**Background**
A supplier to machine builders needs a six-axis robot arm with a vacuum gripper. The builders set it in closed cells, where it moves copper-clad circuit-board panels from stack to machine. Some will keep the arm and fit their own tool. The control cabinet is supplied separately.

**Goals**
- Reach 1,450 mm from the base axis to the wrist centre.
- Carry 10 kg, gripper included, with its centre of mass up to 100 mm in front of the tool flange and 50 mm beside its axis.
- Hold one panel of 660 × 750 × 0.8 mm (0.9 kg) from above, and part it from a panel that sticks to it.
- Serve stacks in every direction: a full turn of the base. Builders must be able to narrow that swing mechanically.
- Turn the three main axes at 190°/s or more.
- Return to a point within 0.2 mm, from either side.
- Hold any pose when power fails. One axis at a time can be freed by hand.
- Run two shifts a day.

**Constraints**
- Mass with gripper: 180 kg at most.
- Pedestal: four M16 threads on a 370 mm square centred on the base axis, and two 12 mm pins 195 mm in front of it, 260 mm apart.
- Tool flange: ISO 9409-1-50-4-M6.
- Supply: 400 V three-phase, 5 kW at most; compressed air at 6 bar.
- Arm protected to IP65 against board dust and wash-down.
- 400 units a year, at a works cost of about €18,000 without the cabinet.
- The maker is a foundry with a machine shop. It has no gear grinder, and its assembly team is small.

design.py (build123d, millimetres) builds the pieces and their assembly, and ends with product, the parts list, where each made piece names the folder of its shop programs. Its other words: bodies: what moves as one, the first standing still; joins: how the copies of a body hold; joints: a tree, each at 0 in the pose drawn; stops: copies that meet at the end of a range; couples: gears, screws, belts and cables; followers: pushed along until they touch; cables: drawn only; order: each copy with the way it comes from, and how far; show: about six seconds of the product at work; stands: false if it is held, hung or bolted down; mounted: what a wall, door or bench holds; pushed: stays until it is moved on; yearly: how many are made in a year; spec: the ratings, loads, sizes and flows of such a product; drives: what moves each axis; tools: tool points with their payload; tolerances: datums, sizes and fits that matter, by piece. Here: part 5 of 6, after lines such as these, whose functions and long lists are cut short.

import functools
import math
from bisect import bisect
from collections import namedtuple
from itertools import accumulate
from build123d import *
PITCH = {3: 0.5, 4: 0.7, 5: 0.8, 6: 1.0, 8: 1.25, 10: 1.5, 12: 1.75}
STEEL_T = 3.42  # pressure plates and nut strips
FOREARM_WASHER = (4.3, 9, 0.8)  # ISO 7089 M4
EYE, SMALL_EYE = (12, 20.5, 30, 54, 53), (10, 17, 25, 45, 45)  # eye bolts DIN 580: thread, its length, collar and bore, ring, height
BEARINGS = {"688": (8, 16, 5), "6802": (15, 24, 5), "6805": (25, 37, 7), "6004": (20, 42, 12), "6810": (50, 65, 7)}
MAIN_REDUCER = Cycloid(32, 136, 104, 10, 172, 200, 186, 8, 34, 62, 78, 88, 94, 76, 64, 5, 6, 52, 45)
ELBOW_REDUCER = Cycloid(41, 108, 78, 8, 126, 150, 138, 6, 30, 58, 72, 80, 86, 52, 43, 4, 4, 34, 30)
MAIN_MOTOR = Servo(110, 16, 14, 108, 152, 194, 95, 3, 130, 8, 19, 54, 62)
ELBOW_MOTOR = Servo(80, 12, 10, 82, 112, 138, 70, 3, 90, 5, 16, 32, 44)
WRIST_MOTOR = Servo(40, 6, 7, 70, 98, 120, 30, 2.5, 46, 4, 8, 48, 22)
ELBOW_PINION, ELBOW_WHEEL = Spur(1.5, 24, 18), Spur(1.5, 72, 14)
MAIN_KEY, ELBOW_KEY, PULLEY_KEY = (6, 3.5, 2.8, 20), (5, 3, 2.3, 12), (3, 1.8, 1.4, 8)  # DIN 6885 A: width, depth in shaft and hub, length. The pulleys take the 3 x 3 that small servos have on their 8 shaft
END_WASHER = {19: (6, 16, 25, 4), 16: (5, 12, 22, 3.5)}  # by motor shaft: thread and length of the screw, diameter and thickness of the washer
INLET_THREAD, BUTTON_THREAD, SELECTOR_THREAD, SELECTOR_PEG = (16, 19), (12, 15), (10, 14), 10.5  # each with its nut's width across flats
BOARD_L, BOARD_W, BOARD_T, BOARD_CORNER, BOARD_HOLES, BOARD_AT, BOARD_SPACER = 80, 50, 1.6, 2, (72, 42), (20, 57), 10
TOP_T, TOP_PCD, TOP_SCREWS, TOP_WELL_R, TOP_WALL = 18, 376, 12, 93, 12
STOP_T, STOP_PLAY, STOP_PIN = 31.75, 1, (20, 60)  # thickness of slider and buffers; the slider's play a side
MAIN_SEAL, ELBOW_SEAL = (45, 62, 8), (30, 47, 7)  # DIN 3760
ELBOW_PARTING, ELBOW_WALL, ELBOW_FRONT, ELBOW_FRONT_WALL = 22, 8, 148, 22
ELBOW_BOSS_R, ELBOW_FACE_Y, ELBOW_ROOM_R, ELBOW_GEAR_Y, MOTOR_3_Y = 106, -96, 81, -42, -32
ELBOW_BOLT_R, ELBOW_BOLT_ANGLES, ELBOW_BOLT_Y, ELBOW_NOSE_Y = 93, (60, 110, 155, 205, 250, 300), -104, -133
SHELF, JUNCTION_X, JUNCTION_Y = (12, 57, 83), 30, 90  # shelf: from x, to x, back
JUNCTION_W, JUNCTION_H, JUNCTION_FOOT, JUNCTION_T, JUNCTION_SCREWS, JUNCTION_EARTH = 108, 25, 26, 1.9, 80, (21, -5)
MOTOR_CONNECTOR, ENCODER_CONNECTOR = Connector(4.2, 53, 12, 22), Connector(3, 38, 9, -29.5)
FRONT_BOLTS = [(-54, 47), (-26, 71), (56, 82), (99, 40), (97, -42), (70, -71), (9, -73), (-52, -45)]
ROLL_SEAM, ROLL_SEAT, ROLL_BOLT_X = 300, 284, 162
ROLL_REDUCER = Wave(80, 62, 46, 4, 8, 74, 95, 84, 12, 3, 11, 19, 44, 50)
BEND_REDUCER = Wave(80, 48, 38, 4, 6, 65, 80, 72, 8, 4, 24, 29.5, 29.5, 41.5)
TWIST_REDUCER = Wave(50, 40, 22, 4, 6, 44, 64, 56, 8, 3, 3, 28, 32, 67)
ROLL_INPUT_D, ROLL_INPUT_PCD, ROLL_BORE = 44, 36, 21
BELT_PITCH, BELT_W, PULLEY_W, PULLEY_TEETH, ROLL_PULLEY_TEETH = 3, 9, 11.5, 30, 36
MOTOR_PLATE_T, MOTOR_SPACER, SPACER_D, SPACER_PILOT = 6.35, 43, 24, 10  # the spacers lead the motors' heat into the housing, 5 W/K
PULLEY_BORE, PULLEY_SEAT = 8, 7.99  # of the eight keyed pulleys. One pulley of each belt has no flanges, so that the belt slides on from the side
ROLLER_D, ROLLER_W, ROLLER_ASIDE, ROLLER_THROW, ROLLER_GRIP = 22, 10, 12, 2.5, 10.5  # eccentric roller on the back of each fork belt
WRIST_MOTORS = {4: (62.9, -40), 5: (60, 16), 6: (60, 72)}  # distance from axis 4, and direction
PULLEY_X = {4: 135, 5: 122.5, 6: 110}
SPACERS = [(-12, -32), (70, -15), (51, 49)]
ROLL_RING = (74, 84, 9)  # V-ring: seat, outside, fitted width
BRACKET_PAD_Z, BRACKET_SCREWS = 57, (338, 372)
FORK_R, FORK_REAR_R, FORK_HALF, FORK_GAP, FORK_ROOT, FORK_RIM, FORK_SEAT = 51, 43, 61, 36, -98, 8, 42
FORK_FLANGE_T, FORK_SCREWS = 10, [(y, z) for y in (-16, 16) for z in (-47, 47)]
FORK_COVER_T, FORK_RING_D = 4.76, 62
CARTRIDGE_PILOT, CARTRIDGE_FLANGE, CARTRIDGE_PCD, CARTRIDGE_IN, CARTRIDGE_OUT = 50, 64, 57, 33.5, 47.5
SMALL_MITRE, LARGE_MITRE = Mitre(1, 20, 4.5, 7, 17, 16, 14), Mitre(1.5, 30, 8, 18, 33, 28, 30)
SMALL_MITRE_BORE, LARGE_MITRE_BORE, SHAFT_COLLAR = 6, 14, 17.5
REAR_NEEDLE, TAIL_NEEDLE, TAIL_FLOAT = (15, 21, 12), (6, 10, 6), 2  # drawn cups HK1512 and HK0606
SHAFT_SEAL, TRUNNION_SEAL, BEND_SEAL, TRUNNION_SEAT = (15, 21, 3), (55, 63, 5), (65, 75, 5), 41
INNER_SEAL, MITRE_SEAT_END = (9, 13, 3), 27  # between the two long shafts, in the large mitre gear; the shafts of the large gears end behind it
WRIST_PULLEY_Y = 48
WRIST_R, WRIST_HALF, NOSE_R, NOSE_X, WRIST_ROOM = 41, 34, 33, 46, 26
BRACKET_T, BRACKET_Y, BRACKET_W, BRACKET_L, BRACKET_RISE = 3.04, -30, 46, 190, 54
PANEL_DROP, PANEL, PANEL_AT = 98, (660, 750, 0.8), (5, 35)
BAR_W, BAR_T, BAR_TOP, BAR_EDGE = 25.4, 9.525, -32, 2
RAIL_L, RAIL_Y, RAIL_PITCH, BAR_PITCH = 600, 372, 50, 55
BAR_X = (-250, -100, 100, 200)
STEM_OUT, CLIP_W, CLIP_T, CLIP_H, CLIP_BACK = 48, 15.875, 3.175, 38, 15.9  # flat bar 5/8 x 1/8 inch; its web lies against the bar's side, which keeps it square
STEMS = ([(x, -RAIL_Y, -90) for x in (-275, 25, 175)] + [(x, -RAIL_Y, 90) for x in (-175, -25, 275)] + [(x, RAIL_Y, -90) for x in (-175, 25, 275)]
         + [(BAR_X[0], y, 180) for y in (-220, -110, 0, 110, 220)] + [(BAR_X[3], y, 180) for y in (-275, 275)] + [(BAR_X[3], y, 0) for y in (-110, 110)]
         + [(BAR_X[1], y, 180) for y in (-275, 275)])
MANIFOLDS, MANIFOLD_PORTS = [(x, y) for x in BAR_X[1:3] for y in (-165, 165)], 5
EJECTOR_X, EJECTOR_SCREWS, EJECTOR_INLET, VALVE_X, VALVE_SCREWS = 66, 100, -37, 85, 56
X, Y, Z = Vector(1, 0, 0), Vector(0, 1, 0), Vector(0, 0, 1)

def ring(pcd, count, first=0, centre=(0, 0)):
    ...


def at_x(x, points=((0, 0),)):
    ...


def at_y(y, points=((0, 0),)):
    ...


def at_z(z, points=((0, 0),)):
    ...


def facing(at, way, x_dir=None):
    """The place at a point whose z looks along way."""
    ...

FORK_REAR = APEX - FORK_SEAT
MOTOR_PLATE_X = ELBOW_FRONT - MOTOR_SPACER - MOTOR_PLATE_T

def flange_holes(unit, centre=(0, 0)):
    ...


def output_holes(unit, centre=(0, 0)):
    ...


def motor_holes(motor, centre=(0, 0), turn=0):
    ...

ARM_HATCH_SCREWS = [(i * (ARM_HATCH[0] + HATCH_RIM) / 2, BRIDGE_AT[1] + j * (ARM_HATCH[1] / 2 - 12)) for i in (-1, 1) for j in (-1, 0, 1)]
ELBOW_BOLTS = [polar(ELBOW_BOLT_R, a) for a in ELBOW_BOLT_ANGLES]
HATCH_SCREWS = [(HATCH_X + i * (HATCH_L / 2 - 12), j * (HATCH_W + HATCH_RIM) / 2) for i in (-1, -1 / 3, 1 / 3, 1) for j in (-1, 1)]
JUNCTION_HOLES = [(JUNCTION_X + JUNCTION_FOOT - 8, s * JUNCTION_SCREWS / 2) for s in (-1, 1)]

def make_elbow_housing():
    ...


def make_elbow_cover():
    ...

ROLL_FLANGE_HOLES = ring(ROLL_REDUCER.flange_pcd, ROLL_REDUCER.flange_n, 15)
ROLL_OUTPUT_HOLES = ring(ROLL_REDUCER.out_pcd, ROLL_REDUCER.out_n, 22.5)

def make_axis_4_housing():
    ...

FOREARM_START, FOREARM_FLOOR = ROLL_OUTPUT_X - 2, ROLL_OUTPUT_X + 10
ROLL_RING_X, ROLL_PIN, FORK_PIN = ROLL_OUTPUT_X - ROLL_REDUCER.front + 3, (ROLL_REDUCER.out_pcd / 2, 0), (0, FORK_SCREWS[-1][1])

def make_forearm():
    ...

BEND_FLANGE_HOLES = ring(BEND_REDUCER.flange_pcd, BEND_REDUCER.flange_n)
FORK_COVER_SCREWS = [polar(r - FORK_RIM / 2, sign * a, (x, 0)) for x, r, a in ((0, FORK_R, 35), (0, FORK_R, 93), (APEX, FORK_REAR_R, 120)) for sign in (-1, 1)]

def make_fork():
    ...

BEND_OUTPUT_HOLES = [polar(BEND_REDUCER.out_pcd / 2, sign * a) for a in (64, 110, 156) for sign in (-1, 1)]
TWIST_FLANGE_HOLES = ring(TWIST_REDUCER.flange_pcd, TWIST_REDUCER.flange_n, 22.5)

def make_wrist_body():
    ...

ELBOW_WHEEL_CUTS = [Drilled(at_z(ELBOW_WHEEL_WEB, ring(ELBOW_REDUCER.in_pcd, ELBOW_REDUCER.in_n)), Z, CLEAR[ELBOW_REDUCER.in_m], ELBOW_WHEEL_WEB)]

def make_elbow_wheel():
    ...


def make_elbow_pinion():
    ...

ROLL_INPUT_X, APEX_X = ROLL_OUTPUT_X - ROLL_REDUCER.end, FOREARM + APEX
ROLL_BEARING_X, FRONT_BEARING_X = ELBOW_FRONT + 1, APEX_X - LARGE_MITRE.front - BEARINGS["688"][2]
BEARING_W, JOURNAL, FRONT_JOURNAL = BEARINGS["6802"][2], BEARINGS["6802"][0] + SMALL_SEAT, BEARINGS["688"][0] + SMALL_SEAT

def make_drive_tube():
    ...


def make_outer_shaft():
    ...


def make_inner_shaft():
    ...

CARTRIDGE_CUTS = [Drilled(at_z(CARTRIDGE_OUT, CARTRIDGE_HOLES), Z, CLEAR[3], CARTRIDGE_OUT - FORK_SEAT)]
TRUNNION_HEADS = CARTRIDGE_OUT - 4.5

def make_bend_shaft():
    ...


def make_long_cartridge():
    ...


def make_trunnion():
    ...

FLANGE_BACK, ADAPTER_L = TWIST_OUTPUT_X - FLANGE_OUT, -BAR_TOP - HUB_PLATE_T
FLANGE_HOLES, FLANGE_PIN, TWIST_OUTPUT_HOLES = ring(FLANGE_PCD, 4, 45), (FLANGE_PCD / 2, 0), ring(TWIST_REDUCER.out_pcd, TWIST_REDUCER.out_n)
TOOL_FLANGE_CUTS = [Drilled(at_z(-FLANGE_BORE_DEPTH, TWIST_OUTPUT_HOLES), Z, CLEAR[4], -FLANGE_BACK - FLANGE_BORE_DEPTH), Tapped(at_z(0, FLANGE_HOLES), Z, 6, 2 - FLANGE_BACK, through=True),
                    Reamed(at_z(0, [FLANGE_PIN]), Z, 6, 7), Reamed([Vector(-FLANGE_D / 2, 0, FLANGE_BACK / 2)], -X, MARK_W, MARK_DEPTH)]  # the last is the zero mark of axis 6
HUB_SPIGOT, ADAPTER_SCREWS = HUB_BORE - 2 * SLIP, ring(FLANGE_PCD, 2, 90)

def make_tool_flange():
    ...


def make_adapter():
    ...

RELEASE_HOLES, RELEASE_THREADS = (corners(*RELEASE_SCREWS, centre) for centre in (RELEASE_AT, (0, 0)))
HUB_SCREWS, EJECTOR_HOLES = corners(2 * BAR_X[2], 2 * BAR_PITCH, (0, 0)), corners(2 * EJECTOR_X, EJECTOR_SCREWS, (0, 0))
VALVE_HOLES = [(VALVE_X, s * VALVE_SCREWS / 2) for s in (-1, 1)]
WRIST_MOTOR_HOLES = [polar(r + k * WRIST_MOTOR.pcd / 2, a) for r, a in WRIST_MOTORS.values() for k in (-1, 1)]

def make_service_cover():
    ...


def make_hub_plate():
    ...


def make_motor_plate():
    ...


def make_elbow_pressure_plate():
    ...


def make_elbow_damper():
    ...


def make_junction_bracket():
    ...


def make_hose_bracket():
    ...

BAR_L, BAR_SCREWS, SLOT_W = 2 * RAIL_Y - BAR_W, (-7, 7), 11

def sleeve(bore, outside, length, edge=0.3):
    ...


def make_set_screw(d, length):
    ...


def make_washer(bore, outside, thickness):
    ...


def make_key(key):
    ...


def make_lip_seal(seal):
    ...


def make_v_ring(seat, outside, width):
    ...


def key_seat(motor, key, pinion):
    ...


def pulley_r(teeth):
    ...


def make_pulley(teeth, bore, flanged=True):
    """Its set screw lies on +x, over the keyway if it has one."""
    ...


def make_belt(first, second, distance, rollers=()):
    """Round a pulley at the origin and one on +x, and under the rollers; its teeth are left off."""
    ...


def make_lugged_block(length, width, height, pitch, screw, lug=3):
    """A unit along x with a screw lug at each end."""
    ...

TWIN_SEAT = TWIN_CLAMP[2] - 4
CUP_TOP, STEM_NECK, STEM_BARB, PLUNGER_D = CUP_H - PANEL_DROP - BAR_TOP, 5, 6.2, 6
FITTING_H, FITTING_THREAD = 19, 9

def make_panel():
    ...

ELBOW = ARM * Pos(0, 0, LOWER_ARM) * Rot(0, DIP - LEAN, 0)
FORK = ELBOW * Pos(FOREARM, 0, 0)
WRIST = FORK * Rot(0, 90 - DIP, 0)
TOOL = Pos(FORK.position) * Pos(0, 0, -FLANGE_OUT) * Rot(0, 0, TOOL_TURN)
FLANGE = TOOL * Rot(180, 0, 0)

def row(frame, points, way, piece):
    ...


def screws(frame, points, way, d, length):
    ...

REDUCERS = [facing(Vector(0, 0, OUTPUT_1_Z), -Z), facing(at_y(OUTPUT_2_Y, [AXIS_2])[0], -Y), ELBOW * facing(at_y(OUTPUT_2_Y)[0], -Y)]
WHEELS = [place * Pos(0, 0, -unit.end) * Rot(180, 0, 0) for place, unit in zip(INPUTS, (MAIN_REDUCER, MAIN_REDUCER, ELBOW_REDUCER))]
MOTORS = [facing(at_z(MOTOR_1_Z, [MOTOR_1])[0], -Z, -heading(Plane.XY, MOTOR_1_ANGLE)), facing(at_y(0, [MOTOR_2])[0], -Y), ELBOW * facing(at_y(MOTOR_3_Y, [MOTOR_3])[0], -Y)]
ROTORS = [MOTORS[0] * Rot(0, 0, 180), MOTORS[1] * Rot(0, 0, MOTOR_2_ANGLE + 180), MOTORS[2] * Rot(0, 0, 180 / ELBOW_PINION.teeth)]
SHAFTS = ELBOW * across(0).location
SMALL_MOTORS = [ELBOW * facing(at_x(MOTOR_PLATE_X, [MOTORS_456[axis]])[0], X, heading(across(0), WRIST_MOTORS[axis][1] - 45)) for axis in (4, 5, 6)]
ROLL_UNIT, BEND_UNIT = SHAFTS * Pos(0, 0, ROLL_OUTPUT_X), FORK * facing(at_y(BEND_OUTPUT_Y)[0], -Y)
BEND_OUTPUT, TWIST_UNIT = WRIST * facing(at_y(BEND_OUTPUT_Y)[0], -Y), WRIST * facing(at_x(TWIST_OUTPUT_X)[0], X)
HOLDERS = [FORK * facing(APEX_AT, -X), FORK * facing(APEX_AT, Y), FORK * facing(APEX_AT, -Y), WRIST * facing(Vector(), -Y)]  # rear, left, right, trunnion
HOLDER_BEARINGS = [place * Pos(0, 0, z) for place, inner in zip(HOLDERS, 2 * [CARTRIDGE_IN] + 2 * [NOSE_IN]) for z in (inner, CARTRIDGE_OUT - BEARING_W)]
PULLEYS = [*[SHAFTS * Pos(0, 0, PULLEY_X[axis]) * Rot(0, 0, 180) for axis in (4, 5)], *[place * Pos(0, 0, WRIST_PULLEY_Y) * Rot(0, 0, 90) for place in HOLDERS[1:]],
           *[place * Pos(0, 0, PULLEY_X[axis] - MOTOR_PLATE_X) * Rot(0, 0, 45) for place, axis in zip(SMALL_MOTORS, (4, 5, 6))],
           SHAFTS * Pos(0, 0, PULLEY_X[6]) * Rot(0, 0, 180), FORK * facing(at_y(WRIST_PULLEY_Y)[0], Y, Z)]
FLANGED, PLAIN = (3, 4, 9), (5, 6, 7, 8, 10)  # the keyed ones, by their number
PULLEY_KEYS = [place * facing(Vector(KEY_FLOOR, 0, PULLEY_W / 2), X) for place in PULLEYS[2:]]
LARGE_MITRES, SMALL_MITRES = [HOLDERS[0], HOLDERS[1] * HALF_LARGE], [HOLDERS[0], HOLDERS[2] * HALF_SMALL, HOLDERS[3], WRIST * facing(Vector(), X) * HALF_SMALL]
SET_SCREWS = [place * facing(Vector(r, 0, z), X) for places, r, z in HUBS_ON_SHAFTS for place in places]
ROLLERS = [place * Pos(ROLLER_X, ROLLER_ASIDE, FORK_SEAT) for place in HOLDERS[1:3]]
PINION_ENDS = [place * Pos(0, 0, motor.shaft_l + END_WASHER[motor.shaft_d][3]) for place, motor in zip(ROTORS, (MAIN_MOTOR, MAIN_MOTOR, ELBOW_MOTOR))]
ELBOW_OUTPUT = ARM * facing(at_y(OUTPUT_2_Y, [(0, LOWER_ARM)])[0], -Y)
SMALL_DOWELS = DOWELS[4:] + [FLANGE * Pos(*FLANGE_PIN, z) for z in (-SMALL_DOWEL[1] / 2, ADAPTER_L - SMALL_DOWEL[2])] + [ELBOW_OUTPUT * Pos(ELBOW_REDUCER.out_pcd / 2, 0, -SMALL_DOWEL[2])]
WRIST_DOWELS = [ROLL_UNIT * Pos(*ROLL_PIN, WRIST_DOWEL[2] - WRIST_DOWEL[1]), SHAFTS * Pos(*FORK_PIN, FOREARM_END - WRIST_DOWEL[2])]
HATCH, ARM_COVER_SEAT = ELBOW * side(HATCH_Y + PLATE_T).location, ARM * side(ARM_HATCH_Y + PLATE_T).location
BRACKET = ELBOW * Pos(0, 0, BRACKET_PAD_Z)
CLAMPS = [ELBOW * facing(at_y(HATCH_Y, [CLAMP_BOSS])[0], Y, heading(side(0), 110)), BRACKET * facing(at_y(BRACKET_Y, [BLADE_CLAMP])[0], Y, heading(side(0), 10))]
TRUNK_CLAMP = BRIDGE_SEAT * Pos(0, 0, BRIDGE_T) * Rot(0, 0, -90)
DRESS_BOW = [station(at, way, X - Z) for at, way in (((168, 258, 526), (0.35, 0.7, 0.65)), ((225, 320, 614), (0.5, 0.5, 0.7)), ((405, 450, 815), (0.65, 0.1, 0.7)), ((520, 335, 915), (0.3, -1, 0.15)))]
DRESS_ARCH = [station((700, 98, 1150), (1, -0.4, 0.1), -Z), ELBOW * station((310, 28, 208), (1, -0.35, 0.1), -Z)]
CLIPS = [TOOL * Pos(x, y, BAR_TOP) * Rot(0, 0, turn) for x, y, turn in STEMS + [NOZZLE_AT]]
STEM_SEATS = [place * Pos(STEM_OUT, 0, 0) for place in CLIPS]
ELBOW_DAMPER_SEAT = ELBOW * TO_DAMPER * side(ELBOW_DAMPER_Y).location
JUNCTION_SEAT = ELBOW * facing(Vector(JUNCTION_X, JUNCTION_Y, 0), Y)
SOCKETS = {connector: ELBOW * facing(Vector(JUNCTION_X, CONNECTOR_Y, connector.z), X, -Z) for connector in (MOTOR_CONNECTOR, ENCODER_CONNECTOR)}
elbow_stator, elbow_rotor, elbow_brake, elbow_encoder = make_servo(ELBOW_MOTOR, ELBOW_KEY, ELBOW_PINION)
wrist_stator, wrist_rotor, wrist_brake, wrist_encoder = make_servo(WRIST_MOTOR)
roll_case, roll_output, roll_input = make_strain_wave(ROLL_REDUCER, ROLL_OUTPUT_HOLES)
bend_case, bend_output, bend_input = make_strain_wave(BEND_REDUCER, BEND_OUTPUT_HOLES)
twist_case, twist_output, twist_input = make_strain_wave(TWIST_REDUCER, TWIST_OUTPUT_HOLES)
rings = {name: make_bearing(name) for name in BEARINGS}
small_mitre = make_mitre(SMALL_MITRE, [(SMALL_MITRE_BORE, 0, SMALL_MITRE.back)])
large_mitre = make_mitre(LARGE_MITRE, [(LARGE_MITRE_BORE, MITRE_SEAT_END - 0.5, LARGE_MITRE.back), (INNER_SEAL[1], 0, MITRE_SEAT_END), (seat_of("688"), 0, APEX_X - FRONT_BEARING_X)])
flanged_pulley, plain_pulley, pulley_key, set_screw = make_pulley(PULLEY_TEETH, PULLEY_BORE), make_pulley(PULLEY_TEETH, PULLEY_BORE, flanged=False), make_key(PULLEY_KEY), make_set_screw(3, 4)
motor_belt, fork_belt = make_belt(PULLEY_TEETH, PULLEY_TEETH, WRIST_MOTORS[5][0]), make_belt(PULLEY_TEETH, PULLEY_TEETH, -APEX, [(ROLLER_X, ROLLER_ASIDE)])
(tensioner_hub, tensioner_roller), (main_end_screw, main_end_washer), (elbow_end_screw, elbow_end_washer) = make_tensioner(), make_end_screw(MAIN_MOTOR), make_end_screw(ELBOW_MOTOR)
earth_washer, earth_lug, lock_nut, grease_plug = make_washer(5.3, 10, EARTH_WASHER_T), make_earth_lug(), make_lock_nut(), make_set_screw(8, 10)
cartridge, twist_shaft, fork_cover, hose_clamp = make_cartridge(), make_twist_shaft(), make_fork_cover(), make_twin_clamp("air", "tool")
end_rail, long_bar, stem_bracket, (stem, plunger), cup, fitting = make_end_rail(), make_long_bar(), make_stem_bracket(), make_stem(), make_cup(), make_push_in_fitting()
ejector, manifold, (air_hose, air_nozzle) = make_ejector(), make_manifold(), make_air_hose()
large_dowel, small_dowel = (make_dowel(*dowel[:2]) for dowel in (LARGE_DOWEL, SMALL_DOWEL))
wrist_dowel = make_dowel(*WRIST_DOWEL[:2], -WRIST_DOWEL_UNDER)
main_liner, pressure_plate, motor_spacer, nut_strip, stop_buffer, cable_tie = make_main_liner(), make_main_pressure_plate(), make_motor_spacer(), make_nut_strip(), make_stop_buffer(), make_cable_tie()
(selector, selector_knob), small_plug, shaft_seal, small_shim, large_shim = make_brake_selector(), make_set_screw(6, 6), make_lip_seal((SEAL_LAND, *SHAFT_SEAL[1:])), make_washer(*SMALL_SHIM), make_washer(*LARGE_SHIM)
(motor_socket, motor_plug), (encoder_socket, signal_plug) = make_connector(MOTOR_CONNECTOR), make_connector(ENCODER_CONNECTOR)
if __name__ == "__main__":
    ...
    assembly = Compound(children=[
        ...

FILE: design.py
        ELBOW_OUTPUT * Pos(0, 0, TOP_T) * make_elbow_pressure_plate(),  # Elbow pressure plate-1
        *screws(ELBOW_OUTPUT, at_z(TOP_T + STEEL_T, output_holes(ELBOW_REDUCER)), Z, 8, 35),  # Elbow output screw
        *screws(REDUCERS[2], at_z(-ELBOW_REDUCER.back, flange_holes(ELBOW_REDUCER)), -Z, 6, 25),  # Elbow case screw
        WHEELS[2] * make_elbow_wheel(),  # Elbow wheel-1
        *screws(WHEELS[2], ELBOW_WHEEL_CUTS[0].mouth, Z, 4, 20),  # Elbow wheel screw
        ELBOW * make_elbow_cover(),  # Elbow cover-1
        *screws(ELBOW, at_y(ELBOW_BOLT_Y, ELBOW_BOLTS), -Y, 8, 25),  # Elbow cover screw
        ELBOW_DAMPER_SEAT * make_elbow_damper(),  # Elbow damper-1
        ELBOW * make_elbow_housing(),  # Elbow housing-1
        *[place * small_dowel for place in SMALL_DOWELS],  # Small dowel
        *[place * wrist_dowel for place in WRIST_DOWELS],  # Wrist dowel
        ELBOW * facing(at_y(ELBOW_GEAR_Y + ELBOW_SEAL[2] + 0.5)[0], -Y) * make_lip_seal(ELBOW_SEAL),  # Elbow lip seal-1
        MOTORS[2] * elbow_stator,  # Elbow motor stator-1
        ROTORS[2] * elbow_rotor,  # Elbow motor rotor-1
        MOTORS[2] * elbow_brake,  # Elbow motor brake-1
        MOTORS[2] * elbow_encoder,  # Elbow motor encoder-1
        ROTORS[2] * key_seat(ELBOW_MOTOR, ELBOW_KEY, ELBOW_PINION) * make_key(ELBOW_KEY),  # Elbow key-1
        ROTORS[2] * Pos(0, 0, ELBOW_MOTOR.shaft_l - ELBOW_PINION.width) * make_elbow_pinion(),  # Elbow pinion-1
        PINION_ENDS[2] * elbow_end_washer,  # Elbow end washer-1
        PINION_ENDS[2] * elbow_end_screw,  # Elbow end screw-1
        *screws(MOTORS[2], at_z(-ELBOW_MOTOR.flange, motor_holes(ELBOW_MOTOR)), -Z, 5, 20),  # Elbow motor screw
        HATCH * make_service_cover(),  # Service cover-1
        *screws(HATCH, at_z(0, HATCH_SCREWS), -Z, 5, 10),  # Service cover screw
        JUNCTION_SEAT * make_junction_bracket(),  # Junction bracket-1
        *screws(ELBOW, at_y(JUNCTION_Y + JUNCTION_T, JUNCTION_HOLES), Y, 5, 10),  # Junction screw
        SOCKETS[MOTOR_CONNECTOR] * motor_socket,  # Motor socket-1
        SOCKETS[MOTOR_CONNECTOR] * motor_plug,  # Motor plug-1
        SOCKETS[ENCODER_CONNECTOR] * encoder_socket,  # Encoder socket-1
        SOCKETS[ENCODER_CONNECTOR] * signal_plug,  # Encoder plug-1
        *[place * hose_clamp for place in CLAMPS],  # Hose clamp
        *[s for place in (CLAMPS[0], TRUNK_CLAMP) for s in screws(place, at_z(TWIN_SEAT), Z, 5, 20)],  # Clamp screw
        *screws(CLAMPS[1], at_z(TWIN_SEAT), Z, 5, 25),  # Blade screw
        *[place * cable_tie for place in (DRESS_BOW[1], DRESS_ARCH[0])],  # Cable tie
        *row(CLAMPS[1], at_z(-BRACKET_T), -Z, lock_nut),  # Blade nut
        ELBOW * make_axis_4_housing(),  # Axis 4 housing-1
        *screws(ELBOW, at_x(ROLL_BOLT_X, FRONT_BOLTS), X, 8, 30),  # Front screw
        ROLL_UNIT * roll_case,  # Roll reducer case-1
        ROLL_UNIT * roll_output,  # Roll reducer output-1
        ROLL_UNIT * roll_input,  # Roll reducer input-1
        *screws(ROLL_UNIT, at_z(-ROLL_REDUCER.front, ROLL_FLANGE_HOLES), Z, 3, 16),  # Roll case screw
        SHAFTS * Pos(0, 0, ROLL_RING_X) * make_v_ring(*ROLL_RING),  # Roll V ring-1
        SHAFTS * Rot(0, 0, 180) * make_drive_tube(),  # Drive tube-1
        *screws(SHAFTS, at_z(ROLL_INPUT_X - 6, ring(ROLL_INPUT_PCD, 4)), -Z, 3, 10),  # Drive tube screw
        SHAFTS * Pos(0, 0, ROLL_BEARING_X) * rings["6805"][0],  # Tube bearing inner-1
        SHAFTS * Pos(0, 0, ROLL_BEARING_X) * rings["6805"][1],  # Tube bearing outer-1
        SHAFTS * Pos(0, 0, PULLEY_X[4] + 1) * sleeve(*REAR_NEEDLE),  # Rear needle bearing-1
        *row(SHAFTS, at_z(ELBOW_FRONT - MOTOR_SPACER, SPACERS), Z, motor_spacer),  # Motor spacer
        SHAFTS * Pos(0, 0, MOTOR_PLATE_X) * make_motor_plate(),  # Motor plate-1
        *screws(SHAFTS, at_z(MOTOR_PLATE_X, SPACERS), -Z, 5, 60),  # Motor plate screw
        SHAFTS * Pos(0, 0, MOTOR_PLATE_X) * sleeve(*TAIL_NEEDLE),  # Tail needle bearing-1
        *[place * wrist_stator for place in SMALL_MOTORS],  # Wrist motor stator

        *[place * Rot(0, 0, 45) * wrist_rotor for place in SMALL_MOTORS],  # Wrist motor rotor
        *[place * wrist_brake for place in SMALL_MOTORS],  # Wrist motor brake
        *[place * wrist_encoder for place in SMALL_MOTORS],  # Wrist motor encoder
        *screws(SHAFTS, at_z(MOTOR_PLATE_X - WRIST_MOTOR.flange, WRIST_MOTOR_HOLES), -Z, 4, 20),  # Wrist motor screw
        *[place * Pos(0, 0, MOTOR_PLATE_T) * Rot(0, 0, 45) * nut_strip for place in SMALL_MOTORS],  # Nut strip
        PULLEYS[0] * make_pulley(ROLL_PULLEY_TEETH, 25),  # Tube pulley-1
        PULLEYS[1] * make_pulley(PULLEY_TEETH, 15),  # Shaft pulley-1
        *[PULLEYS[k - 1] * flanged_pulley for k in FLANGED],  # Small bore pulley
        *[PULLEYS[k - 1] * plain_pulley for k in PLAIN],  # Plain pulley
        *[place * pulley_key for place in PULLEY_KEYS],  # Pulley key
        SET_SCREWS[0] * Pos(0, 0, 3) * make_set_screw(3, 3),  # Short set screw-1
        *[place * Pos(0, 0, 4) * set_screw for place in SET_SCREWS[1:]],  # Set screw
        SHAFTS * Pos(0, 0, PULLEY_X[4]) * Rot(0, 0, WRIST_MOTORS[4][1]) * make_belt(ROLL_PULLEY_TEETH, PULLEY_TEETH, WRIST_MOTORS[4][0]),  # Roll belt-1
        *[SHAFTS * Pos(0, 0, PULLEY_X[axis]) * Rot(0, 0, WRIST_MOTORS[axis][1]) * motor_belt for axis in (5, 6)],  # Motor belt
        *[place * Pos(0, 0, WRIST_PULLEY_Y) * fork_belt for place in HOLDERS[1:3]],  # Fork belt
        *[place * tensioner_hub for place in ROLLERS],  # Tensioner hub
        *[place * tensioner_roller for place in ROLLERS],  # Tensioner roller
        *[s for place in ROLLERS for s in screws(place, at_z(ROLLER_GRIP, [(ROLLER_THROW, 0)]), Z, 4, 16)],  # Tensioner screw
        ELBOW * make_forearm(),  # Forearm-1
        *row(ELBOW, at_x(FOREARM_FLOOR, ROLL_OUTPUT_HOLES), X, make_washer(*FOREARM_WASHER)),  # Forearm washer
        *screws(ELBOW, at_x(FOREARM_FLOOR + FOREARM_WASHER[2], ROLL_OUTPUT_HOLES), X, 4, 20),  # Forearm screw
        BRACKET * make_hose_bracket(),  # Hose bracket-1
        *screws(BRACKET, at_z(BRACKET_T, [(x, 0) for x in BRACKET_SCREWS]), Z, 6, 14),  # Bracket screw with thread lock
        SHAFTS * Rot(0, 0, 180) * make_outer_shaft(),  # Outer shaft-1
        SHAFTS * Rot(0, 0, 180) * make_inner_shaft(),  # Inner shaft-1
        SHAFTS * Pos(0, 0, FRONT_BEARING_X) * rings["688"][0],  # Front bearing inner-1
        SHAFTS * Pos(0, 0, FRONT_BEARING_X) * rings["688"][1],  # Front bearing outer-1
        HOLDERS[0] * facing(Z * (MITRE_SEAT_END - 0.5), -Z) * make_lip_seal(INNER_SEAL),  # Inner lip seal-1
        FORK * make_fork(),  # Fork-1
        *screws(FORK, at_x(FORK_REAR + FORK_FLANGE_T, FORK_SCREWS), X, 5, 20),  # Fork screw
        *[place * cartridge for place in HOLDERS[:2]],  # Cartridge
        HOLDERS[2] * make_long_cartridge(),  # Long cartridge-1
        *[place * facing(Z * (CARTRIDGE_OUT - BEARING_W - 0.5), -Z) * shaft_seal for place in HOLDERS],  # Shaft lip seal
        *[s for place in HOLDERS[:3] for s in screws(place, CARTRIDGE_CUTS[0].mouth, Z, 3, 12)],  # Cartridge screw
        *[place * rings["6802"][0] for place in HOLDER_BEARINGS],  # Shaft bearing inner
        *[place * rings["6802"][1] for place in HOLDER_BEARINGS],  # Shaft bearing outer
        *[place * large_mitre for place in LARGE_MITRES],  # Large mitre gear
        *[place * small_mitre for place in SMALL_MITRES],  # Small mitre gear
        *[place * Pos(0, 0, LARGE_MITRE.back) * large_shim for place in LARGE_MITRES],  # Large shim
        *[place * Pos(0, 0, SMALL_MITRE.back) * small_shim for place in SMALL_MITRES],  # Small shim
        HOLDERS[1] * Rot(0, 0, 90) * make_bend_shaft(),  # Bend shaft-1
        *[place * Rot(0, 0, 90) * twist_shaft for place in HOLDERS[2:]],  # Twist shaft
        BEND_UNIT * bend_case,  # Bend reducer case-1
        BEND_OUTPUT * bend_output,  # Bend reducer output-1
        BEND_UNIT * Rot(0, 0, 90) * bend_input,  # Bend reducer input-1
        *screws(FORK, at_y(CARTRIDGE_OUT, BEND_FLANGE_HOLES), Y, 3, 10),  # Bend case screw
        *[FORK * facing(at_y(s * FORK_HALF)[0], Y * s) * fork_cover for s in (1, -1)],  # Fork cover
        *[screw for s in (1, -1) for screw in screws(FORK, at_y(s * (FORK_HALF + FORK_COVER_T), FORK_COVER_SCREWS), Y * s, 3, 12)],  # Fork cover screw
        WRIST * make_wrist_body(),  # Wrist body-1
        HOLDERS[3] * make_trunnion(),  # Trunnion-1
        HOLDERS[3] * Pos(0, 0, TRUNNION_SEAT) * rings["6810"][0],  # Trunnion bearing inner-1
        HOLDERS[3] * Pos(0, 0, TRUNNION_SEAT) * rings["6810"][1],  # Trunnion bearing outer-1
        *screws(HOLDERS[3], at_z(TRUNNION_HEADS, BEND_OUTPUT_HOLES), Z, 4, 70),  # Trunnion screw
        HOLDERS[3] * facing(Z * (TRUNNION_SEAT - 0.5), -Z) * make_lip_seal(TRUNNION_SEAL),  # Trunnion lip seal-1
        WRIST * facing(Y * (WRIST_HALF - BEND_SEAL[2]), Y) * make_lip_seal(BEND_SEAL),  # Bend lip seal-1
        TWIST_UNIT * twist_case,  # Twist reducer case-1
        FLANGE * Pos(0, 0, FLANGE_BACK) * twist_output,  # Twist reducer output-1
        TWIST_UNIT * twist_input,  # Twist reducer input-1
        *screws(TWIST_UNIT, at_z(-TWIST_REDUCER.front - 3, TWIST_FLANGE_HOLES), Z, 3, 30),  # Twist case screw
        FLANGE * make_tool_flange(),  # Tool flange-1
        *screws(FLANGE, TOOL_FLANGE_CUTS[0].mouth, Z, 4, 14),  # Flange screw
        FLANGE * make_adapter(),  # Adapter-1
        TOOL * Pos(0, 0, BAR_TOP) * make_hub_plate(),  # Hub plate-1
        *screws(TOOL, at_z(BAR_TOP, FLANGE_HOLES), -Z, 6, 40),  # Tool screw
        *screws(FLANGE, at_z(-BAR_TOP, ADAPTER_SCREWS), Z, 4, 14),  # Adapter screw
        *[TOOL * Pos(0, y, BAR_TOP) * end_rail for y in (-RAIL_Y, RAIL_Y)],  # End rail
        *[TOOL * Pos(x, 0, BAR_TOP) * Rot(0, 0, 90) * long_bar for x in BAR_X],  # Long bar
        *[screw for s in (-1, 1) for screw in screws(TOOL, at_y(s * (RAIL_Y + BAR_W / 2), [(x + d, BAR_TOP - BAR_T / 2) for x in BAR_X for d in BAR_SCREWS]), Y * s, 4, 35)],  # Rail screw
        *screws(TOOL, at_z(-ADAPTER_L, HUB_SCREWS), Z, 4, 14),  # Hub screw
        *[TOOL * Pos(x, 0, -ADAPTER_L) * Rot(0, 0, 90) * ejector for x in (-EJECTOR_X, EJECTOR_X)],  # Ejector
        *screws(TOOL, at_z(3 - ADAPTER_L, EJECTOR_HOLES), Z, 4, 10),  # Ejector screw with thread lock
        TOOL * Pos(VALVE_X, 0, -ADAPTER_L) * Rot(0, 0, 90) * make_lugged_block(44, 15, 42, VALVE_SCREWS, 4, 4),  # Blow valve-1
        *screws(TOOL, at_z(4 - ADAPTER_L, VALVE_HOLES), Z, 4, 10),  # Valve screw
        *[TOOL * Pos(x, y, BAR_TOP) * Rot(0, 0, 90) * manifold for x, y in MANIFOLDS],  # Manifold
        *screws(TOOL, at_z(BAR_TOP + 3, [(x, y + s * BAR_PITCH) for x, y in MANIFOLDS for s in (-1, 1)]), Z, 4, 10),  # Manifold screw
        *[place * stem_bracket for place in CLIPS],  # Stem bracket
        *[s for place in CLIPS for s in screws(place, at_z(CLIP_T), Z, 4, 10)],  # Stem bracket screw
        *[place * stem for place in STEM_SEATS[:-1]],  # Cup stem
        *[place * plunger for place in STEM_SEATS[:-1]],  # Cup plunger
        *[place * Pos(0, 0, CUP_TOP) * cup for place in STEM_SEATS[:-1]],  # Suction cup
        *[place * Pos(0, 0, CLIP_T) * fitting for place in STEM_SEATS[:-1]],  # Cup valve
        STEM_SEATS[-1] * Pos(0, 0, CLIP_T) * fitting,  # Push in fitting-1
        STEM_SEATS[-1] * air_hose,  # Blow hose-1
        STEM_SEATS[-1] * air_nozzle,  # Blow nozzle-1
        TOOL * Pos(*PANEL_AT, -PANEL_DROP) * make_panel(),  # Panel-1
    ])


def one(*names):
    return [name if name[-1].isdigit() and "-" in name else f"{name}-1" for name in names]


def many(name, last, first=1):
    return [f"{name}-{k}" for k in range(first, last + 1)]


def point(frame, *p):
    return [round(v, 3) for v in (frame * Pos(*p)).position] if p else [round(v, 3) for v in frame.position]


def way(frame, direction=Z):
    return [round(v, 6) for v in (frame * Pos(direction)).position - frame.position]


def made(name, material, finish):
    return {name: {"folder": name.lower().replace(" ", "_"), "material": material, "finish": finish}}


def bought(name, what, material=None, finish=None, grams=None, **more):
    return {name: {"bought": what, **{k: v for k, v in (("material", material), ("finish", finish), ("grams", grams)) if v}, **more}}


def tapped(points, z, d, depth, pitch=None, male=False):
    return [{"male": male, "d": d, "pitch": pitch or PITCH[d], "from": [x, y, z], "to": [x, y, z + depth]} for x, y in points]


def cycloid_pieces(name, unit, rating, grams):
    what = f"hollow cycloidal reducer with angular contact bearings, {unit.ratio} to 1, {rating}"
    return {**bought(f"{name} case", what, "alloy steel", "grey steel", grams[0]),
            **bought(f"{name} output", what, "bearing steel", "blackened steel", grams[1], threads=tapped(output_holes(unit), 0, unit.out_m, -2 * unit.out_m)),
            **bought(f"{name} input", what, "alloy steel", "bright steel", grams[2], threads=tapped(ring(unit.in_pcd, unit.in_n), -unit.end, unit.in_m, 3 * unit.in_m))}


def wave_pieces(name, what, unit, points, grams, **input_threads):
    return {**bought(f"{name} case", what, "alloy steel", "grey steel", grams[0]), **bought(f"{name} output", what, "bearing steel", "bright steel", grams[1], threads=tapped(points, 0, unit.out_m, -11)),
            **bought(f"{name} input", what, "alloy steel", "bright steel", grams[2], **input_threads)}


def servo_pieces(name, what, motor, grams):
    end = END_WASHER.get(motor.shaft_d)
    shaft = {"threads": tapped(CENTRE, motor.shaft_l - 0.5, end[0], -end[1])} if end else {}
    return {**bought(f"{name} stator", what, "steel", "#b9bbb6 paint", grams[0]), **bought(f"{name} rotor", what, "steel", "bright steel", grams[1], **shaft),
            **bought(f"{name} brake", what, "steel", "blackened steel", grams[2]), **bought(f"{name} encoder", what, "plastic", "#a9aba6 paint", grams[3])}


def bearing_pieces(name, number, kind=None, grams=None):
    """kind: what it is, if not the standard bearing of that number."""
    what = (f"{kind}, {' x '.join(map(str, BEARINGS[number]))}", "bearing steel", "bright steel", grams) if kind else (f"BEARING {number}",)
    return {**bought(f"{name} inner", *what), **bought(f"{name} outer", *what)}


def set_screw_hole(inner, outer, z):
    return [{"male": False, "d": 3, "pitch": PITCH[3], "from": [inner, 0, z], "to": [outer, 0, z]}]


def mitre_piece(name, gear, bore, grams):
    return bought(name, f"hardened and ground zerol mitre gear, module {gear.module}, {gear.teeth} teeth, bored to order", "alloy steel", "blackened steel", grams, threads=set_screw_hole(bore / 2, gear.hub_d / 2, gear.screw))


def pulley_piece(name, teeth, bore, grams, kind="flanged"):
    keyway = PULLEY_KEY[2] if bore == PULLEY_BORE else 0
    return bought(name, f"timing pulley 3M, {teeth} teeth, 9 mm belt, {kind}, bore {bore}" + " with keyway" * bool(keyway), "aluminium", "aluminium", grams,
                  threads=set_screw_hole(bore / 2 + keyway, pulley_r(teeth), PULLEY_W / 2))


def connector_pieces(name, connector, rating, grams):
    poles = f"24 poles, pitch {connector.pitch}, {rating}, keyed"
    return {**bought(f"{name} socket", f"snap-in panel socket with crimp contacts, {poles}", "PA6", "white plastic", grams[0]),
            **bought(f"{name} plug", f"latched cable plug with crimp contacts, hood and cable grip, {poles}", "PA6", "white plastic", grams[1])}


WHITE, CAST, BAR, SHEET, GEAR = "#eef0ea paint", "aluminium A356", "aluminium 6061-T6", "aluminium 5052-H32", "alloy steel 42CrMo4"
# Cap screws are class 12.9. All screws go in with thread lock, and with thread sealant where a hole runs through a wall
# Flanges, pilots and covers are closed with liquid gasket, and the gear rooms are filled with fluid grease
SCREWS = {"Plate screw": "M5x10", "Socket screw": "M3x6", "Board screw": "M3x6", "Battery screw": "M3x6", "Release screw": "M3x8", "Base screw": "M10x35", "Main case screw": "M8x30", "Main output screw": "M10x40",
          "Main wheel screw": "M5x30", "Main motor screw": "M8x25", "Gear cover screw": "M10x25", "Damper screw": "M8x25", "Housing screw": "M6x16", "Blanking screw": "M8x10", "Pad screw": "M6x12",
          "Elbow output screw": "M8x35", "Elbow case screw": "M6x25", "Elbow wheel screw": "M4x20", "Elbow cover screw": "M8x25", "Elbow motor screw": "M5x20",
          "Service cover screw": "M5x10", "Junction screw": "M5x10", "Clamp screw": "M5x20", "Front screw": "M8x30", "Roll case screw": "M3x16", "Drive tube screw": "M3x10", "Motor plate screw": "M5x60",
          "Wrist motor screw": "M4x20", "Forearm screw": "M4x20", "Bracket screw with thread lock": "M6x14", "Fork screw": "M5x20", "Cartridge screw": "M3x12", "Bend case screw": "M3x10", "Fork cover screw": "M3x12",
          "Trunnion screw": "M4x70", "Twist case screw": "M3x30", "Flange screw": "M4x14", "Tool screw": "M6x40", "Rail screw": "M4x35", "Hub screw": "M4x14", "Ejector screw with thread lock": "M4x10",
          "Manifold screw": "M4x10", "Stem bracket screw": "M4x10", "Earth stud": "M5x14", "Earth screw": "M5x10", "Axle screw": "M6x20", "Blade screw": "M5x25", "Tensioner screw": "M4x16",
          "Valve screw": "M4x10", "Arm earth screw": "M5x14", "Harness clamp screw": "M5x50", "Bridge screw": "M8x20", "Adapter screw": "M4x14", "Track screw": "M6x20", "Clamp bracket screw": "M5x12",
          "Lid screw": "M6x16", "Arm cover screw": "M5x10"}
PAINTED_OVER = ("Gear cover screw", "Elbow cover screw", "Front screw", "Bridge screw", "Blanking screw")
CENTRE, BLOW_HOSE = [(0, 0)], "segmented air hose 1/4 inch with round nozzle, M5"
TENSIONER = "belt tension roller 22 x 10 on a sealed ball bearing, with eccentric hub, throw 2.5"
SELECTOR = "rotary switch, 7 positions, 1 pole, carries 5 A, M10 bush, with knob"
CUP_HOLDER = "sprung suction cup holder, stroke 8, M5 port, 5 mm barbed nipple"
PIECES = [
    *[made(name, CAST, WHITE) for name in ("Base", "Base top", "Turret", "Gear cover", "Cable housing", "Lower arm", "Elbow housing", "Elbow cover", "Axis 4 housing", "Forearm", "Fork", "Wrist body")],
    *[made(name, GEAR, "bright steel") for name in ("Main wheel", "Main pinion", "Idler", "Elbow wheel", "Elbow pinion")],
    *[made(name, "steel C45", "bright steel") for name in ("Idler axle", "Main cable tube", "Elbow cable tube", "Drive tube", "Bend shaft", "Twist shaft", "Trunnion")],
    *[made(name, "bearing steel 100Cr6", "bright steel") for name in ("Outer shaft", "Inner shaft")],
    *[made(name, BAR, WHITE) for name in ("Shoulder cap", "Elbow cap", "Fork cover", "Housing lid")],
    *[made(name, BAR, "aluminium") for name in ("Cartridge", "Long cartridge", "Motor plate", "Motor spacer", "Adapter", "Hub plate")],
    *[made(name, "steel C45", "zinc steel") for name in ("Main pressure plate", "Elbow pressure plate", "Nut strip", "Harness bridge", "Stop slider")],
    *[made(name, "mild steel S235", "zinc steel") for name in ("Track cover", "Clamp bracket", "Junction bracket")],
    *[made(name, "acetal (POM)", "white plastic") for name in ("Main liner", "Elbow liner")], *[made(name, "TPU", "#e6dfba plastic") for name in ("Elbow damper", "Stop buffer")],
    *[made(name, BAR, "#1c1d20 paint") for name in ("End rail", "Long bar")],
    *[made(name, SHEET, WHITE) for name in ("Connector plate", "Service cover", "Arm cover", "Hose bracket")],
    made("Stem bracket", BAR, "dark grey anodised aluminium"), made("Tool flange", "steel C45", "nickel"), made("Encoder board", "FR4", "green plastic"),
    *[bought(name, f"ISO4762 {size}", finish=WHITE if name in PAINTED_OVER else "zinc steel") for name, size in SCREWS.items()],
    bought("Set screw", "ISO4026 M3x4"), bought("Short set screw", "ISO4026 M3x3"), bought("Grease plug", "ISO4026 M8x10"), bought("Large dowel", "ISO2338 8x18"), bought("Small dowel", "ISO2338 6x14"),
    bought("Wrist grease plug", "ISO4026 M6x6"), bought("Housing plug", "ISO4026 M6x6"), bought("Wrist dowel", "ISO2338 4x10"), bought("Forearm washer", "ISO7089 M4"),  # the wrist dowels are h8, the others m6
    bought("Stop pin", f"hardened dowel pin {STOP_PIN[0]} m6 x {STOP_PIN[1]}, steel, ISO 8734", "hardened steel, 60 HRC", "ground steel", 148),
    bought("Small shim", "shim ring 6 x 12, pack of 1 mm, chosen at assembly", "spring steel", "bright steel", 0.7), bought("Large shim", "shim ring 14 x 20, pack of 0.5 mm, chosen at assembly", "spring steel", "bright steel", 0.6),
    *[bought(name, f"eye bolt DIN580 M{eye[0]}, {load} kg, steel C15E, zinc-plated", "forged steel C15E", "zinc steel", grams, threads=tapped(CENTRE, 0, eye[0], -eye[1], male=True))
      for name, eye, load, grams in (("Eye bolt", EYE, 340, 163), ("Small eye bolt", SMALL_EYE, 230, 95))],
    bought("Main end screw", "ISO10642 M6x16"), bought("Elbow end screw", "ISO10642 M5x12"), bought("Earth nut", "ISO7040 M5"), bought("Blade nut", "ISO7040 M5"),
    bought("Main end washer", "countersunk shaft end washer 25 x 4, for M6", "steel", "blackened steel", 13), bought("Elbow end washer", "countersunk shaft end washer 22 x 3.5, for M5", "steel", "blackened steel", 9),
    bought("Earth washer", "serrated contact washer M5", "spring steel", "zinc steel", 0.4), bought("Earth lug", "insulated ring cable lug, hole 5.3, for 2.5 mm2", "copper, tinned", "tin", 0.85),
    bought("Tensioner hub", TENSIONER, "steel", "bright steel", 20), bought("Tensioner roller", TENSIONER, "bearing steel", "bright steel", 12),
    cycloid_pieces("Main reducer", MAIN_REDUCER, "600 N m, peak 1500 N m, tilting moment 2000 N m", (4500, 7000, 1050)),
    cycloid_pieces("Elbow reducer", ELBOW_REDUCER, "240 N m, peak 600 N m, tilting moment 900 N m", (1700, 4000, 480)),
    wave_pieces("Roll reducer", "strain wave reducer, hollow unit 20, 80 to 1, 34 N m, bore 21, with sealed crossed roller bearing", ROLL_REDUCER, ROLL_OUTPUT_HOLES, (1050, 290, 110),
                threads=tapped(ring(ROLL_INPUT_PCD, 4), -ROLL_REDUCER.end, 3, 5.6)),
    wave_pieces("Bend reducer", "strain wave reducer, flat unit 20, 80 to 1, 34 N m, with sealed crossed roller bearing", BEND_REDUCER, BEND_OUTPUT_HOLES, (480, 210, 20)),
    wave_pieces("Twist reducer", "strain wave reducer, flat unit 17, 50 to 1, 16 N m, with sealed crossed roller bearing", TWIST_REDUCER, TWIST_OUTPUT_HOLES, (430, 140, 40)),
    servo_pieces("Main motor", "AC servo motor 1.8 kW, 6 N m, 5000 rpm, 110 flange, with 24 V brake 10 N m and absolute encoder", MAIN_MOTOR, (5200, 2000, 1000, 300)),
    servo_pieces("Elbow motor", "AC servo motor 750 W, 2.4 N m, 5000 rpm, 80 flange, with 24 V brake 3.2 N m and absolute encoder", ELBOW_MOTOR, (2000, 800, 450, 130)),
    servo_pieces("Wrist motor", "AC servo motor 150 W, 0.48 N m, 6000 rpm, 40 flange, long shaft with keyway, with 24 V brake 0.6 N m and absolute encoder", WRIST_MOTOR, (400, 210, 90, 30)),
    bearing_pieces("Idler bearing", "6004"), bearing_pieces("Tube bearing", "6805"), bearing_pieces("Front bearing", "688", "ball bearing 688-2RZ C3, 1.2 kN", 2),
    bearing_pieces("Shaft bearing", "6802", "ball bearing 6802-2RZ C3, 2.1 kN", 3.6), bearing_pieces("Trunnion bearing", "6810", "thin section bearing, radial, 6.1 kN", 26),
    bought("Rear needle bearing", "greased needle roller bearing 15 x 21 x 12", "bearing steel", "bright steel", 11),
    bought("Tail needle bearing", "greased needle roller bearing 6 x 10 x 6", "bearing steel", "bright steel", 1.5),
    mitre_piece("Large mitre gear", LARGE_MITRE, LARGE_MITRE_BORE, 100), mitre_piece("Small mitre gear", SMALL_MITRE, SMALL_MITRE_BORE, 15),
    pulley_piece("Tube pulley", ROLL_PULLEY_TEETH, 25, 12), pulley_piece("Shaft pulley", PULLEY_TEETH, 15, 13), pulley_piece("Small bore pulley", PULLEY_TEETH, PULLEY_BORE, 17),
    pulley_piece("Plain pulley", PULLEY_TEETH, PULLEY_BORE, 16, "without flanges"), bought("Pulley key", "round-ended feather key 3 x 3 x 8", "steel C45", "bright steel", 0.5),
    *[bought(name, f"timing belt 3M, 3 mm pitch, 9 wide, endless, {length} long", "rubber", "black rubber", length / 55, flexible=True) for name, length in (("Roll belt", 225), ("Motor belt", 210), ("Fork belt", 363))],
    bought("Main key", "round-ended feather key 6 x 6 x 20", "steel C45", "bright steel", 5.3), bought("Elbow key", "round-ended feather key 5 x 5 x 12", "steel C45", "bright steel", 2.1),
    bought("Circlip", "retaining ring for a shaft of 20, 1.2 thick", "spring steel", "blackened steel", 1.5),
    bought("Main lip seal", "rotary shaft seal 45 x 62 x 8, type A, nbr", "rubber", "black rubber", 18), bought("Elbow lip seal", "rotary shaft seal 30 x 47 x 7, type A, nbr", "rubber", "black rubber", 12),
    bought("Shoulder V ring", "V-ring seal 136, nbr", "rubber", "black rubber", 70), bought("Elbow V ring", "V-ring seal 108, nbr", "rubber", "black rubber", 60),
    bought("Drum V ring", "V-ring seal 328, slim section, nbr", "rubber", "black rubber", 40), bought("Roll V ring", "V-ring seal 74, nbr", "rubber", "black rubber", 10),
    *[bought(f"{name} lip seal", "rotary shaft seal {} x {} x {}, nbr".format(*seal), "rubber", "black rubber", grams)
      for name, seal, grams in (("Shaft", SHAFT_SEAL, 1), ("Inner", INNER_SEAL, 0.5), ("Trunnion", TRUNNION_SEAL, 5), ("Bend", BEND_SEAL, 8))],
    bought("Shoulder damper", "polyurethane stop buffer 36 x 28 with steel insert", "polyurethane", "#e6dfba plastic", 32),
    bought("Arm pad", "rubber buffer pad 56 x 58 x 9 with steel insert", "rubber", "black rubber", 40), bought("Grommet", "split rubber grommet for two cables of 8, hole 25, wall 6", "rubber", "black rubber", 6),
    bought("Harness grommet", "split cable entry grommet for eight cables, bore 50, epdm", "rubber", "black rubber", 22),
    bought("Gate grommet", "split cable entry block for four cables, 56 x 63 x 12, epdm, trimmed to fit", "rubber", "black rubber", 40),
    bought("Filler plug", "screw plug M12, steel, hexagon socket 6, with sealing ring", "steel", "zinc steel", 14, threads=tapped(CENTRE, 0, 12, -12, male=True)),
    bought("Drain plug", "screw plug M8, steel, hexagon socket 4, with sealing ring", "steel", "zinc steel", 5, threads=tapped(CENTRE, 0, 8, -8, male=True)),
    bought("Power socket", "keyed circular power socket, size 28, 37 pins, 500 V, 13 A a pin", "aluminium", "dark grey paint", 70),
    bought("Signal socket", "keyed circular signal socket M23, 26 pins, 60 V, 2 A", "aluminium", "nickel", 30),
    bought("Air inlet", "push-in bulkhead union M16, 8 mm tube, 10 bar", "brass", "nickel", 40, threads=tapped(CENTRE, 0, INLET_THREAD[0], -20, 1, male=True)),
    bought("Brake release button", "panel push button M12 in a guard collar, momentary, 24 V, 3 A", "brass", "nickel", 30, threads=tapped(CENTRE, 0, BUTTON_THREAD[0], -20, 1, male=True)),
    bought("Brake selector", SELECTOR, "PA6", "black plastic", 10, threads=tapped(CENTRE, 5, SELECTOR_THREAD[0], -7.5, 0.75, male=True)), bought("Brake selector knob", SELECTOR, "PA6", "black plastic", 3),
    *[bought(name, f"panel nut M{d} x {pitch}", "brass", "nickel", 2, threads=tapped(CENTRE, 0, d, 3, pitch))
      for name, (d, flats), pitch in (("Panel nut", BUTTON_THREAD, 1), ("Inlet nut", INLET_THREAD, 1), ("Selector nut", SELECTOR_THREAD, 0.75))],
    bought("Board spacer", "hexagon standoff M3 x 10, male-female, brass", "brass", "brass", 2, threads=tapped(CENTRE, 0, 3, -3, male=True) + tapped(CENTRE, BOARD_SPACER, 3, -7)),
    bought("Battery", "encoder backup battery, primary cell 3.6 V 2.6 Ah, in a fused case with plug lead", "plastic", "black plastic", 26),
    bought("Release battery", "lithium battery pack 27 V, nine primary cells CR123A, in a case with fuse, diode, lead and four M3 inserts", "plastic", "black plastic", 185, threads=tapped(RELEASE_THREADS, 0, 3, 6)),
    connector_pieces("Motor", MOTOR_CONNECTOR, "600 V, 9 A", (18, 24)), connector_pieces("Encoder", ENCODER_CONNECTOR, "250 V, 5 A", (9, 12)),
    bought("Hose clamp", "twin hose clamp for two lines of 8, M5", "PP", "black plastic", 7), bought("Trunk clamp", "twin cable clamp for 7 and 10, M5", "PP", "black plastic", 7),
    bought("Harness clamp", "split cable clamp with rubber insert for eight cables, two M5", "PA6", "black plastic", 55), bought("Cable tie", "cable tie 4.8 x 200, trimmed", "PA6", "white plastic", 0.6),
    bought("Ejector", "compact vacuum ejector with 24 V supply and blow-off valves, filter and vacuum switch", "aluminium", "light grey plastic", 130),
    bought("Blow valve", "pneumatic solenoid valve 2/2, 24 V DC, 1 W, closed at rest, 6 mm push-in ports", "aluminium", "light grey plastic", 55),
    bought("Manifold", "push-in tube manifold, 6 mm, 5 outlets", "plastic", "light grey plastic", 40),
    bought("Cup stem", CUP_HOLDER, "brass", "nickel", 10, threads=tapped(CENTRE, 0, 5, -7)), bought("Cup plunger", CUP_HOLDER, "brass", "nickel", 8),
    bought("Suction cup", "bellows suction cup 20 mm, 1.5 folds, antistatic silicone, 11 N", "silicone", "#b4afa8 rubber", 2),
    bought("Cup valve", "push-in fitting M5, long thread, 6 mm tube, with a vacuum saving valve that shuts when its cup is open", "brass", "#d8d0c0 plastic", 10, threads=tapped(CENTRE, 0, 5, -FITTING_THREAD, male=True)),
    bought("Push in fitting", "push-in pneumatic fitting M5, long thread, 6 mm tube, straight, 10 bar", "brass", "#d8d0c0 plastic", 10, threads=tapped(CENTRE, 0, 5, -FITTING_THREAD, male=True)),
    bought("Blow hose", BLOW_HOSE, "acetal (POM)", "#1f36b4 plastic", 22, threads=tapped(CENTRE, 0, 5, -7)), bought("Blow nozzle", BLOW_HOSE, "acetal (POM)", "#d0202c plastic", 4),
    bought("Panel", "copper-clad laminate 660 x 750 x 0.8", "FR4", "#c08f88 paint", 900, prop=True),
]


def servo(name, k=1):
    return one(f"{name} stator-{k}", f"{name} brake-{k}", f"{name} encoder-{k}")


def unit(name, k=1):
    return one(f"{name} case-{k}", f"{name} output-{k}", f"{name} input-{k}")


def bearing(name, *numbers):
    return [f"{name} {part}-{k}" for k in numbers or [1] for part in ("inner", "outer")]


def pins(size, k):
    return many(f"{size} dowel", 2 * k, 2 * k - 1)


def set_screws(*places):
    """By their number in SET_SCREWS."""
    return [f"Set screw-{k - 1}" if k > 1 else "Short set screw-1" for k in places]


def pulley(k):
    """By its number in PULLEYS."""
    return f"Plain pulley-{PLAIN.index(k) + 1}" if k in PLAIN else f"Small bore pulley-{FLANGED.index(k) + 1}" if k in FLANGED else ("Tube pulley-1", "Shaft pulley-1")[k - 1]


def keyed(k):
    return [f"Pulley key-{k - 2}", pulley(k), *set_screws(k)]


CUPS = len(STEMS)
BODIES = {
    "base": one("Base", "Base top", "Main reducer output", "Main cable tube"),
    "turret": one("Turret", "Gear cover", "Cable housing", "Housing lid", "Grommet", "Gate grommet", "Harness grommet", "Idler axle", "Circlip", "Filler plug", "Drain plug", "Housing plug", "Blanking screw-3")
    + many("Grease plug", 2) + one("Eye bolt", "Small eye bolt") + many("Axle screw", 4) + many("Lid screw", 4)
    + many("Main reducer case", 2) + many("Main case screw", 16) + servo("Main motor")
    + servo("Main motor", 2) + many("Main motor screw", 8) + many("Main lip seal", 2) + many("Gear cover screw", 12) + pins("Large", 2) + many("Idler bearing inner", 2) + many("Shoulder damper", 2)
    + many("Damper screw", 2) + many("Housing screw", 4),
    "lower arm": one("Lower arm", "Main reducer output-2", "Main cable tube-2", "Shoulder V ring", "Elbow V ring", "Shoulder cap", "Elbow cap", "Arm pad", "Pad screw", "Elbow reducer output", "Elbow cable tube")
    + many("Main output screw", 16, 9) + many("Elbow output screw", 8) + many("Blanking screw", 2) + many("Bridge screw", 2)
    + one("Main liner-2", "Main pressure plate-2", "Large dowel-6", "Elbow liner", "Elbow pressure plate", "Small dowel-7", "Harness bridge", "Trunk clamp", "Clamp screw-2", "Earth washer-3", "Earth lug-4",
          "Arm earth screw", "Cable tie", "Arm cover") + many("Arm cover screw", len(ARM_HATCH_SCREWS)),

    "elbow": one("Elbow housing", "Elbow cover", "Elbow reducer case", "Elbow damper", "Elbow lip seal", "Service cover", "Junction bracket", "Hose clamp", "Clamp screw", "Axis 4 housing",
                 "Cable tie-2", "Roll V ring", "Roll reducer case", "Tube bearing outer", "Motor plate", "Tail needle bearing", "Roll belt") + many("Grease plug", 4, 3) + many("Nut strip", 3)
    + one("Motor socket", "Motor plug", "Encoder socket", "Encoder plug", "Earth washer-4", "Earth lug-5", "Earth screw-2") + many("Motor belt", 2) + many("Elbow case screw", 8) + many("Elbow cover screw", 6)
    + pins("Small", 1) + pins("Small", 2) + servo("Elbow motor") + many("Elbow motor screw", 4) + many("Service cover screw", len(HATCH_SCREWS)) + many("Junction screw", 2) + many("Front screw", 8) + many("Roll case screw", 12)
    + many("Motor spacer", 3) + many("Motor plate screw", 3) + [name for k in (1, 2, 3) for name in servo("Wrist motor", k)] + many("Wrist motor screw", 6),
    "forearm": one("Forearm", "Roll reducer output", "Hose bracket", "Hose clamp-2", "Blade screw", "Blade nut", "Fork", "Bend reducer case", "Trunnion bearing outer") + many("Forearm screw", 8) + many("Bracket screw with thread lock", 2)
    + many("Fork screw", 4) + many("Cartridge", 2) + many("Cartridge screw", 12) + many("Shaft bearing outer", 6) + many("Bend case screw", 8) + many("Fork cover", 2) + many("Fork cover screw", 12) + many("Fork belt", 2)
    + many("Tensioner hub", 2) + many("Tensioner screw", 2) + one("Long cartridge", "Trunnion lip seal") + many("Shaft lip seal", 3) + many("Grease plug", 6, 5) + many("Forearm washer", 8) + many("Wrist dowel", 2),
    "wrist": one("Wrist body", "Bend reducer output", "Trunnion", "Trunnion bearing inner", "Twist reducer case") + many("Trunnion screw", 6) + many("Shaft bearing outer", 8, 7) + many("Twist case screw", 8)
    + one("Shaft lip seal-4", "Bend lip seal") + many("Wrist grease plug", 2),
    "tool": one("Tool flange", "Twist reducer output", "Small dowel-5", "Small dowel-6", "Adapter", "Hub plate", "Blow hose", "Blow nozzle", "Panel") + many("Flange screw", 6) + many("Tool screw", 4) + many("End rail", 2)
    + many("Long bar", 4) + many("Rail screw", 16) + many("Hub screw", 4) + many("Ejector", 2) + many("Ejector screw with thread lock", 4) + many("Manifold", 4) + many("Manifold screw", 8) + many("Stem bracket", CUPS + 1)
    + many("Stem bracket screw", CUPS + 1) + many("Cup stem", CUPS) + many("Cup valve", CUPS) + one("Push in fitting", "Blow valve") + many("Valve screw", 2) + many("Adapter screw", 2),
    **{f"cup {k}": one(f"Cup plunger-{k}", f"Suction cup-{k}") for k in range(1, CUPS + 1)},
    "stop slider": one("Stop slider", "Stop pin"), "selector": one("Brake selector knob"),
    **{f"input {k}": one(f"Main reducer input-{k}", f"Main wheel-{k}") + many("Main wheel screw", 6 * k, 6 * k - 5) for k in (1, 2)},
    **{f"rotor {k}": one(f"Main motor rotor-{k}", f"Main key-{k}", f"Main pinion-{k}", f"Main end washer-{k}", f"Main end screw-{k}") for k in (1, 2)},
    "idler": one("Idler") + many("Idler bearing outer", 2),
    "input 3": one("Elbow reducer input", "Elbow wheel") + many("Elbow wheel screw", 4),
    "rotor 3": one("Elbow motor rotor", "Elbow key", "Elbow pinion", "Elbow end washer", "Elbow end screw"),
    "input 4": one("Roll reducer input", "Drive tube", "Tube bearing inner", "Rear needle bearing", "Tube pulley") + set_screws(1) + many("Drive tube screw", 4),
    **{f"rotor {k + 3}": one(f"Wrist motor rotor-{k}") + keyed(k + 5) for k in (1, 2, 3)},
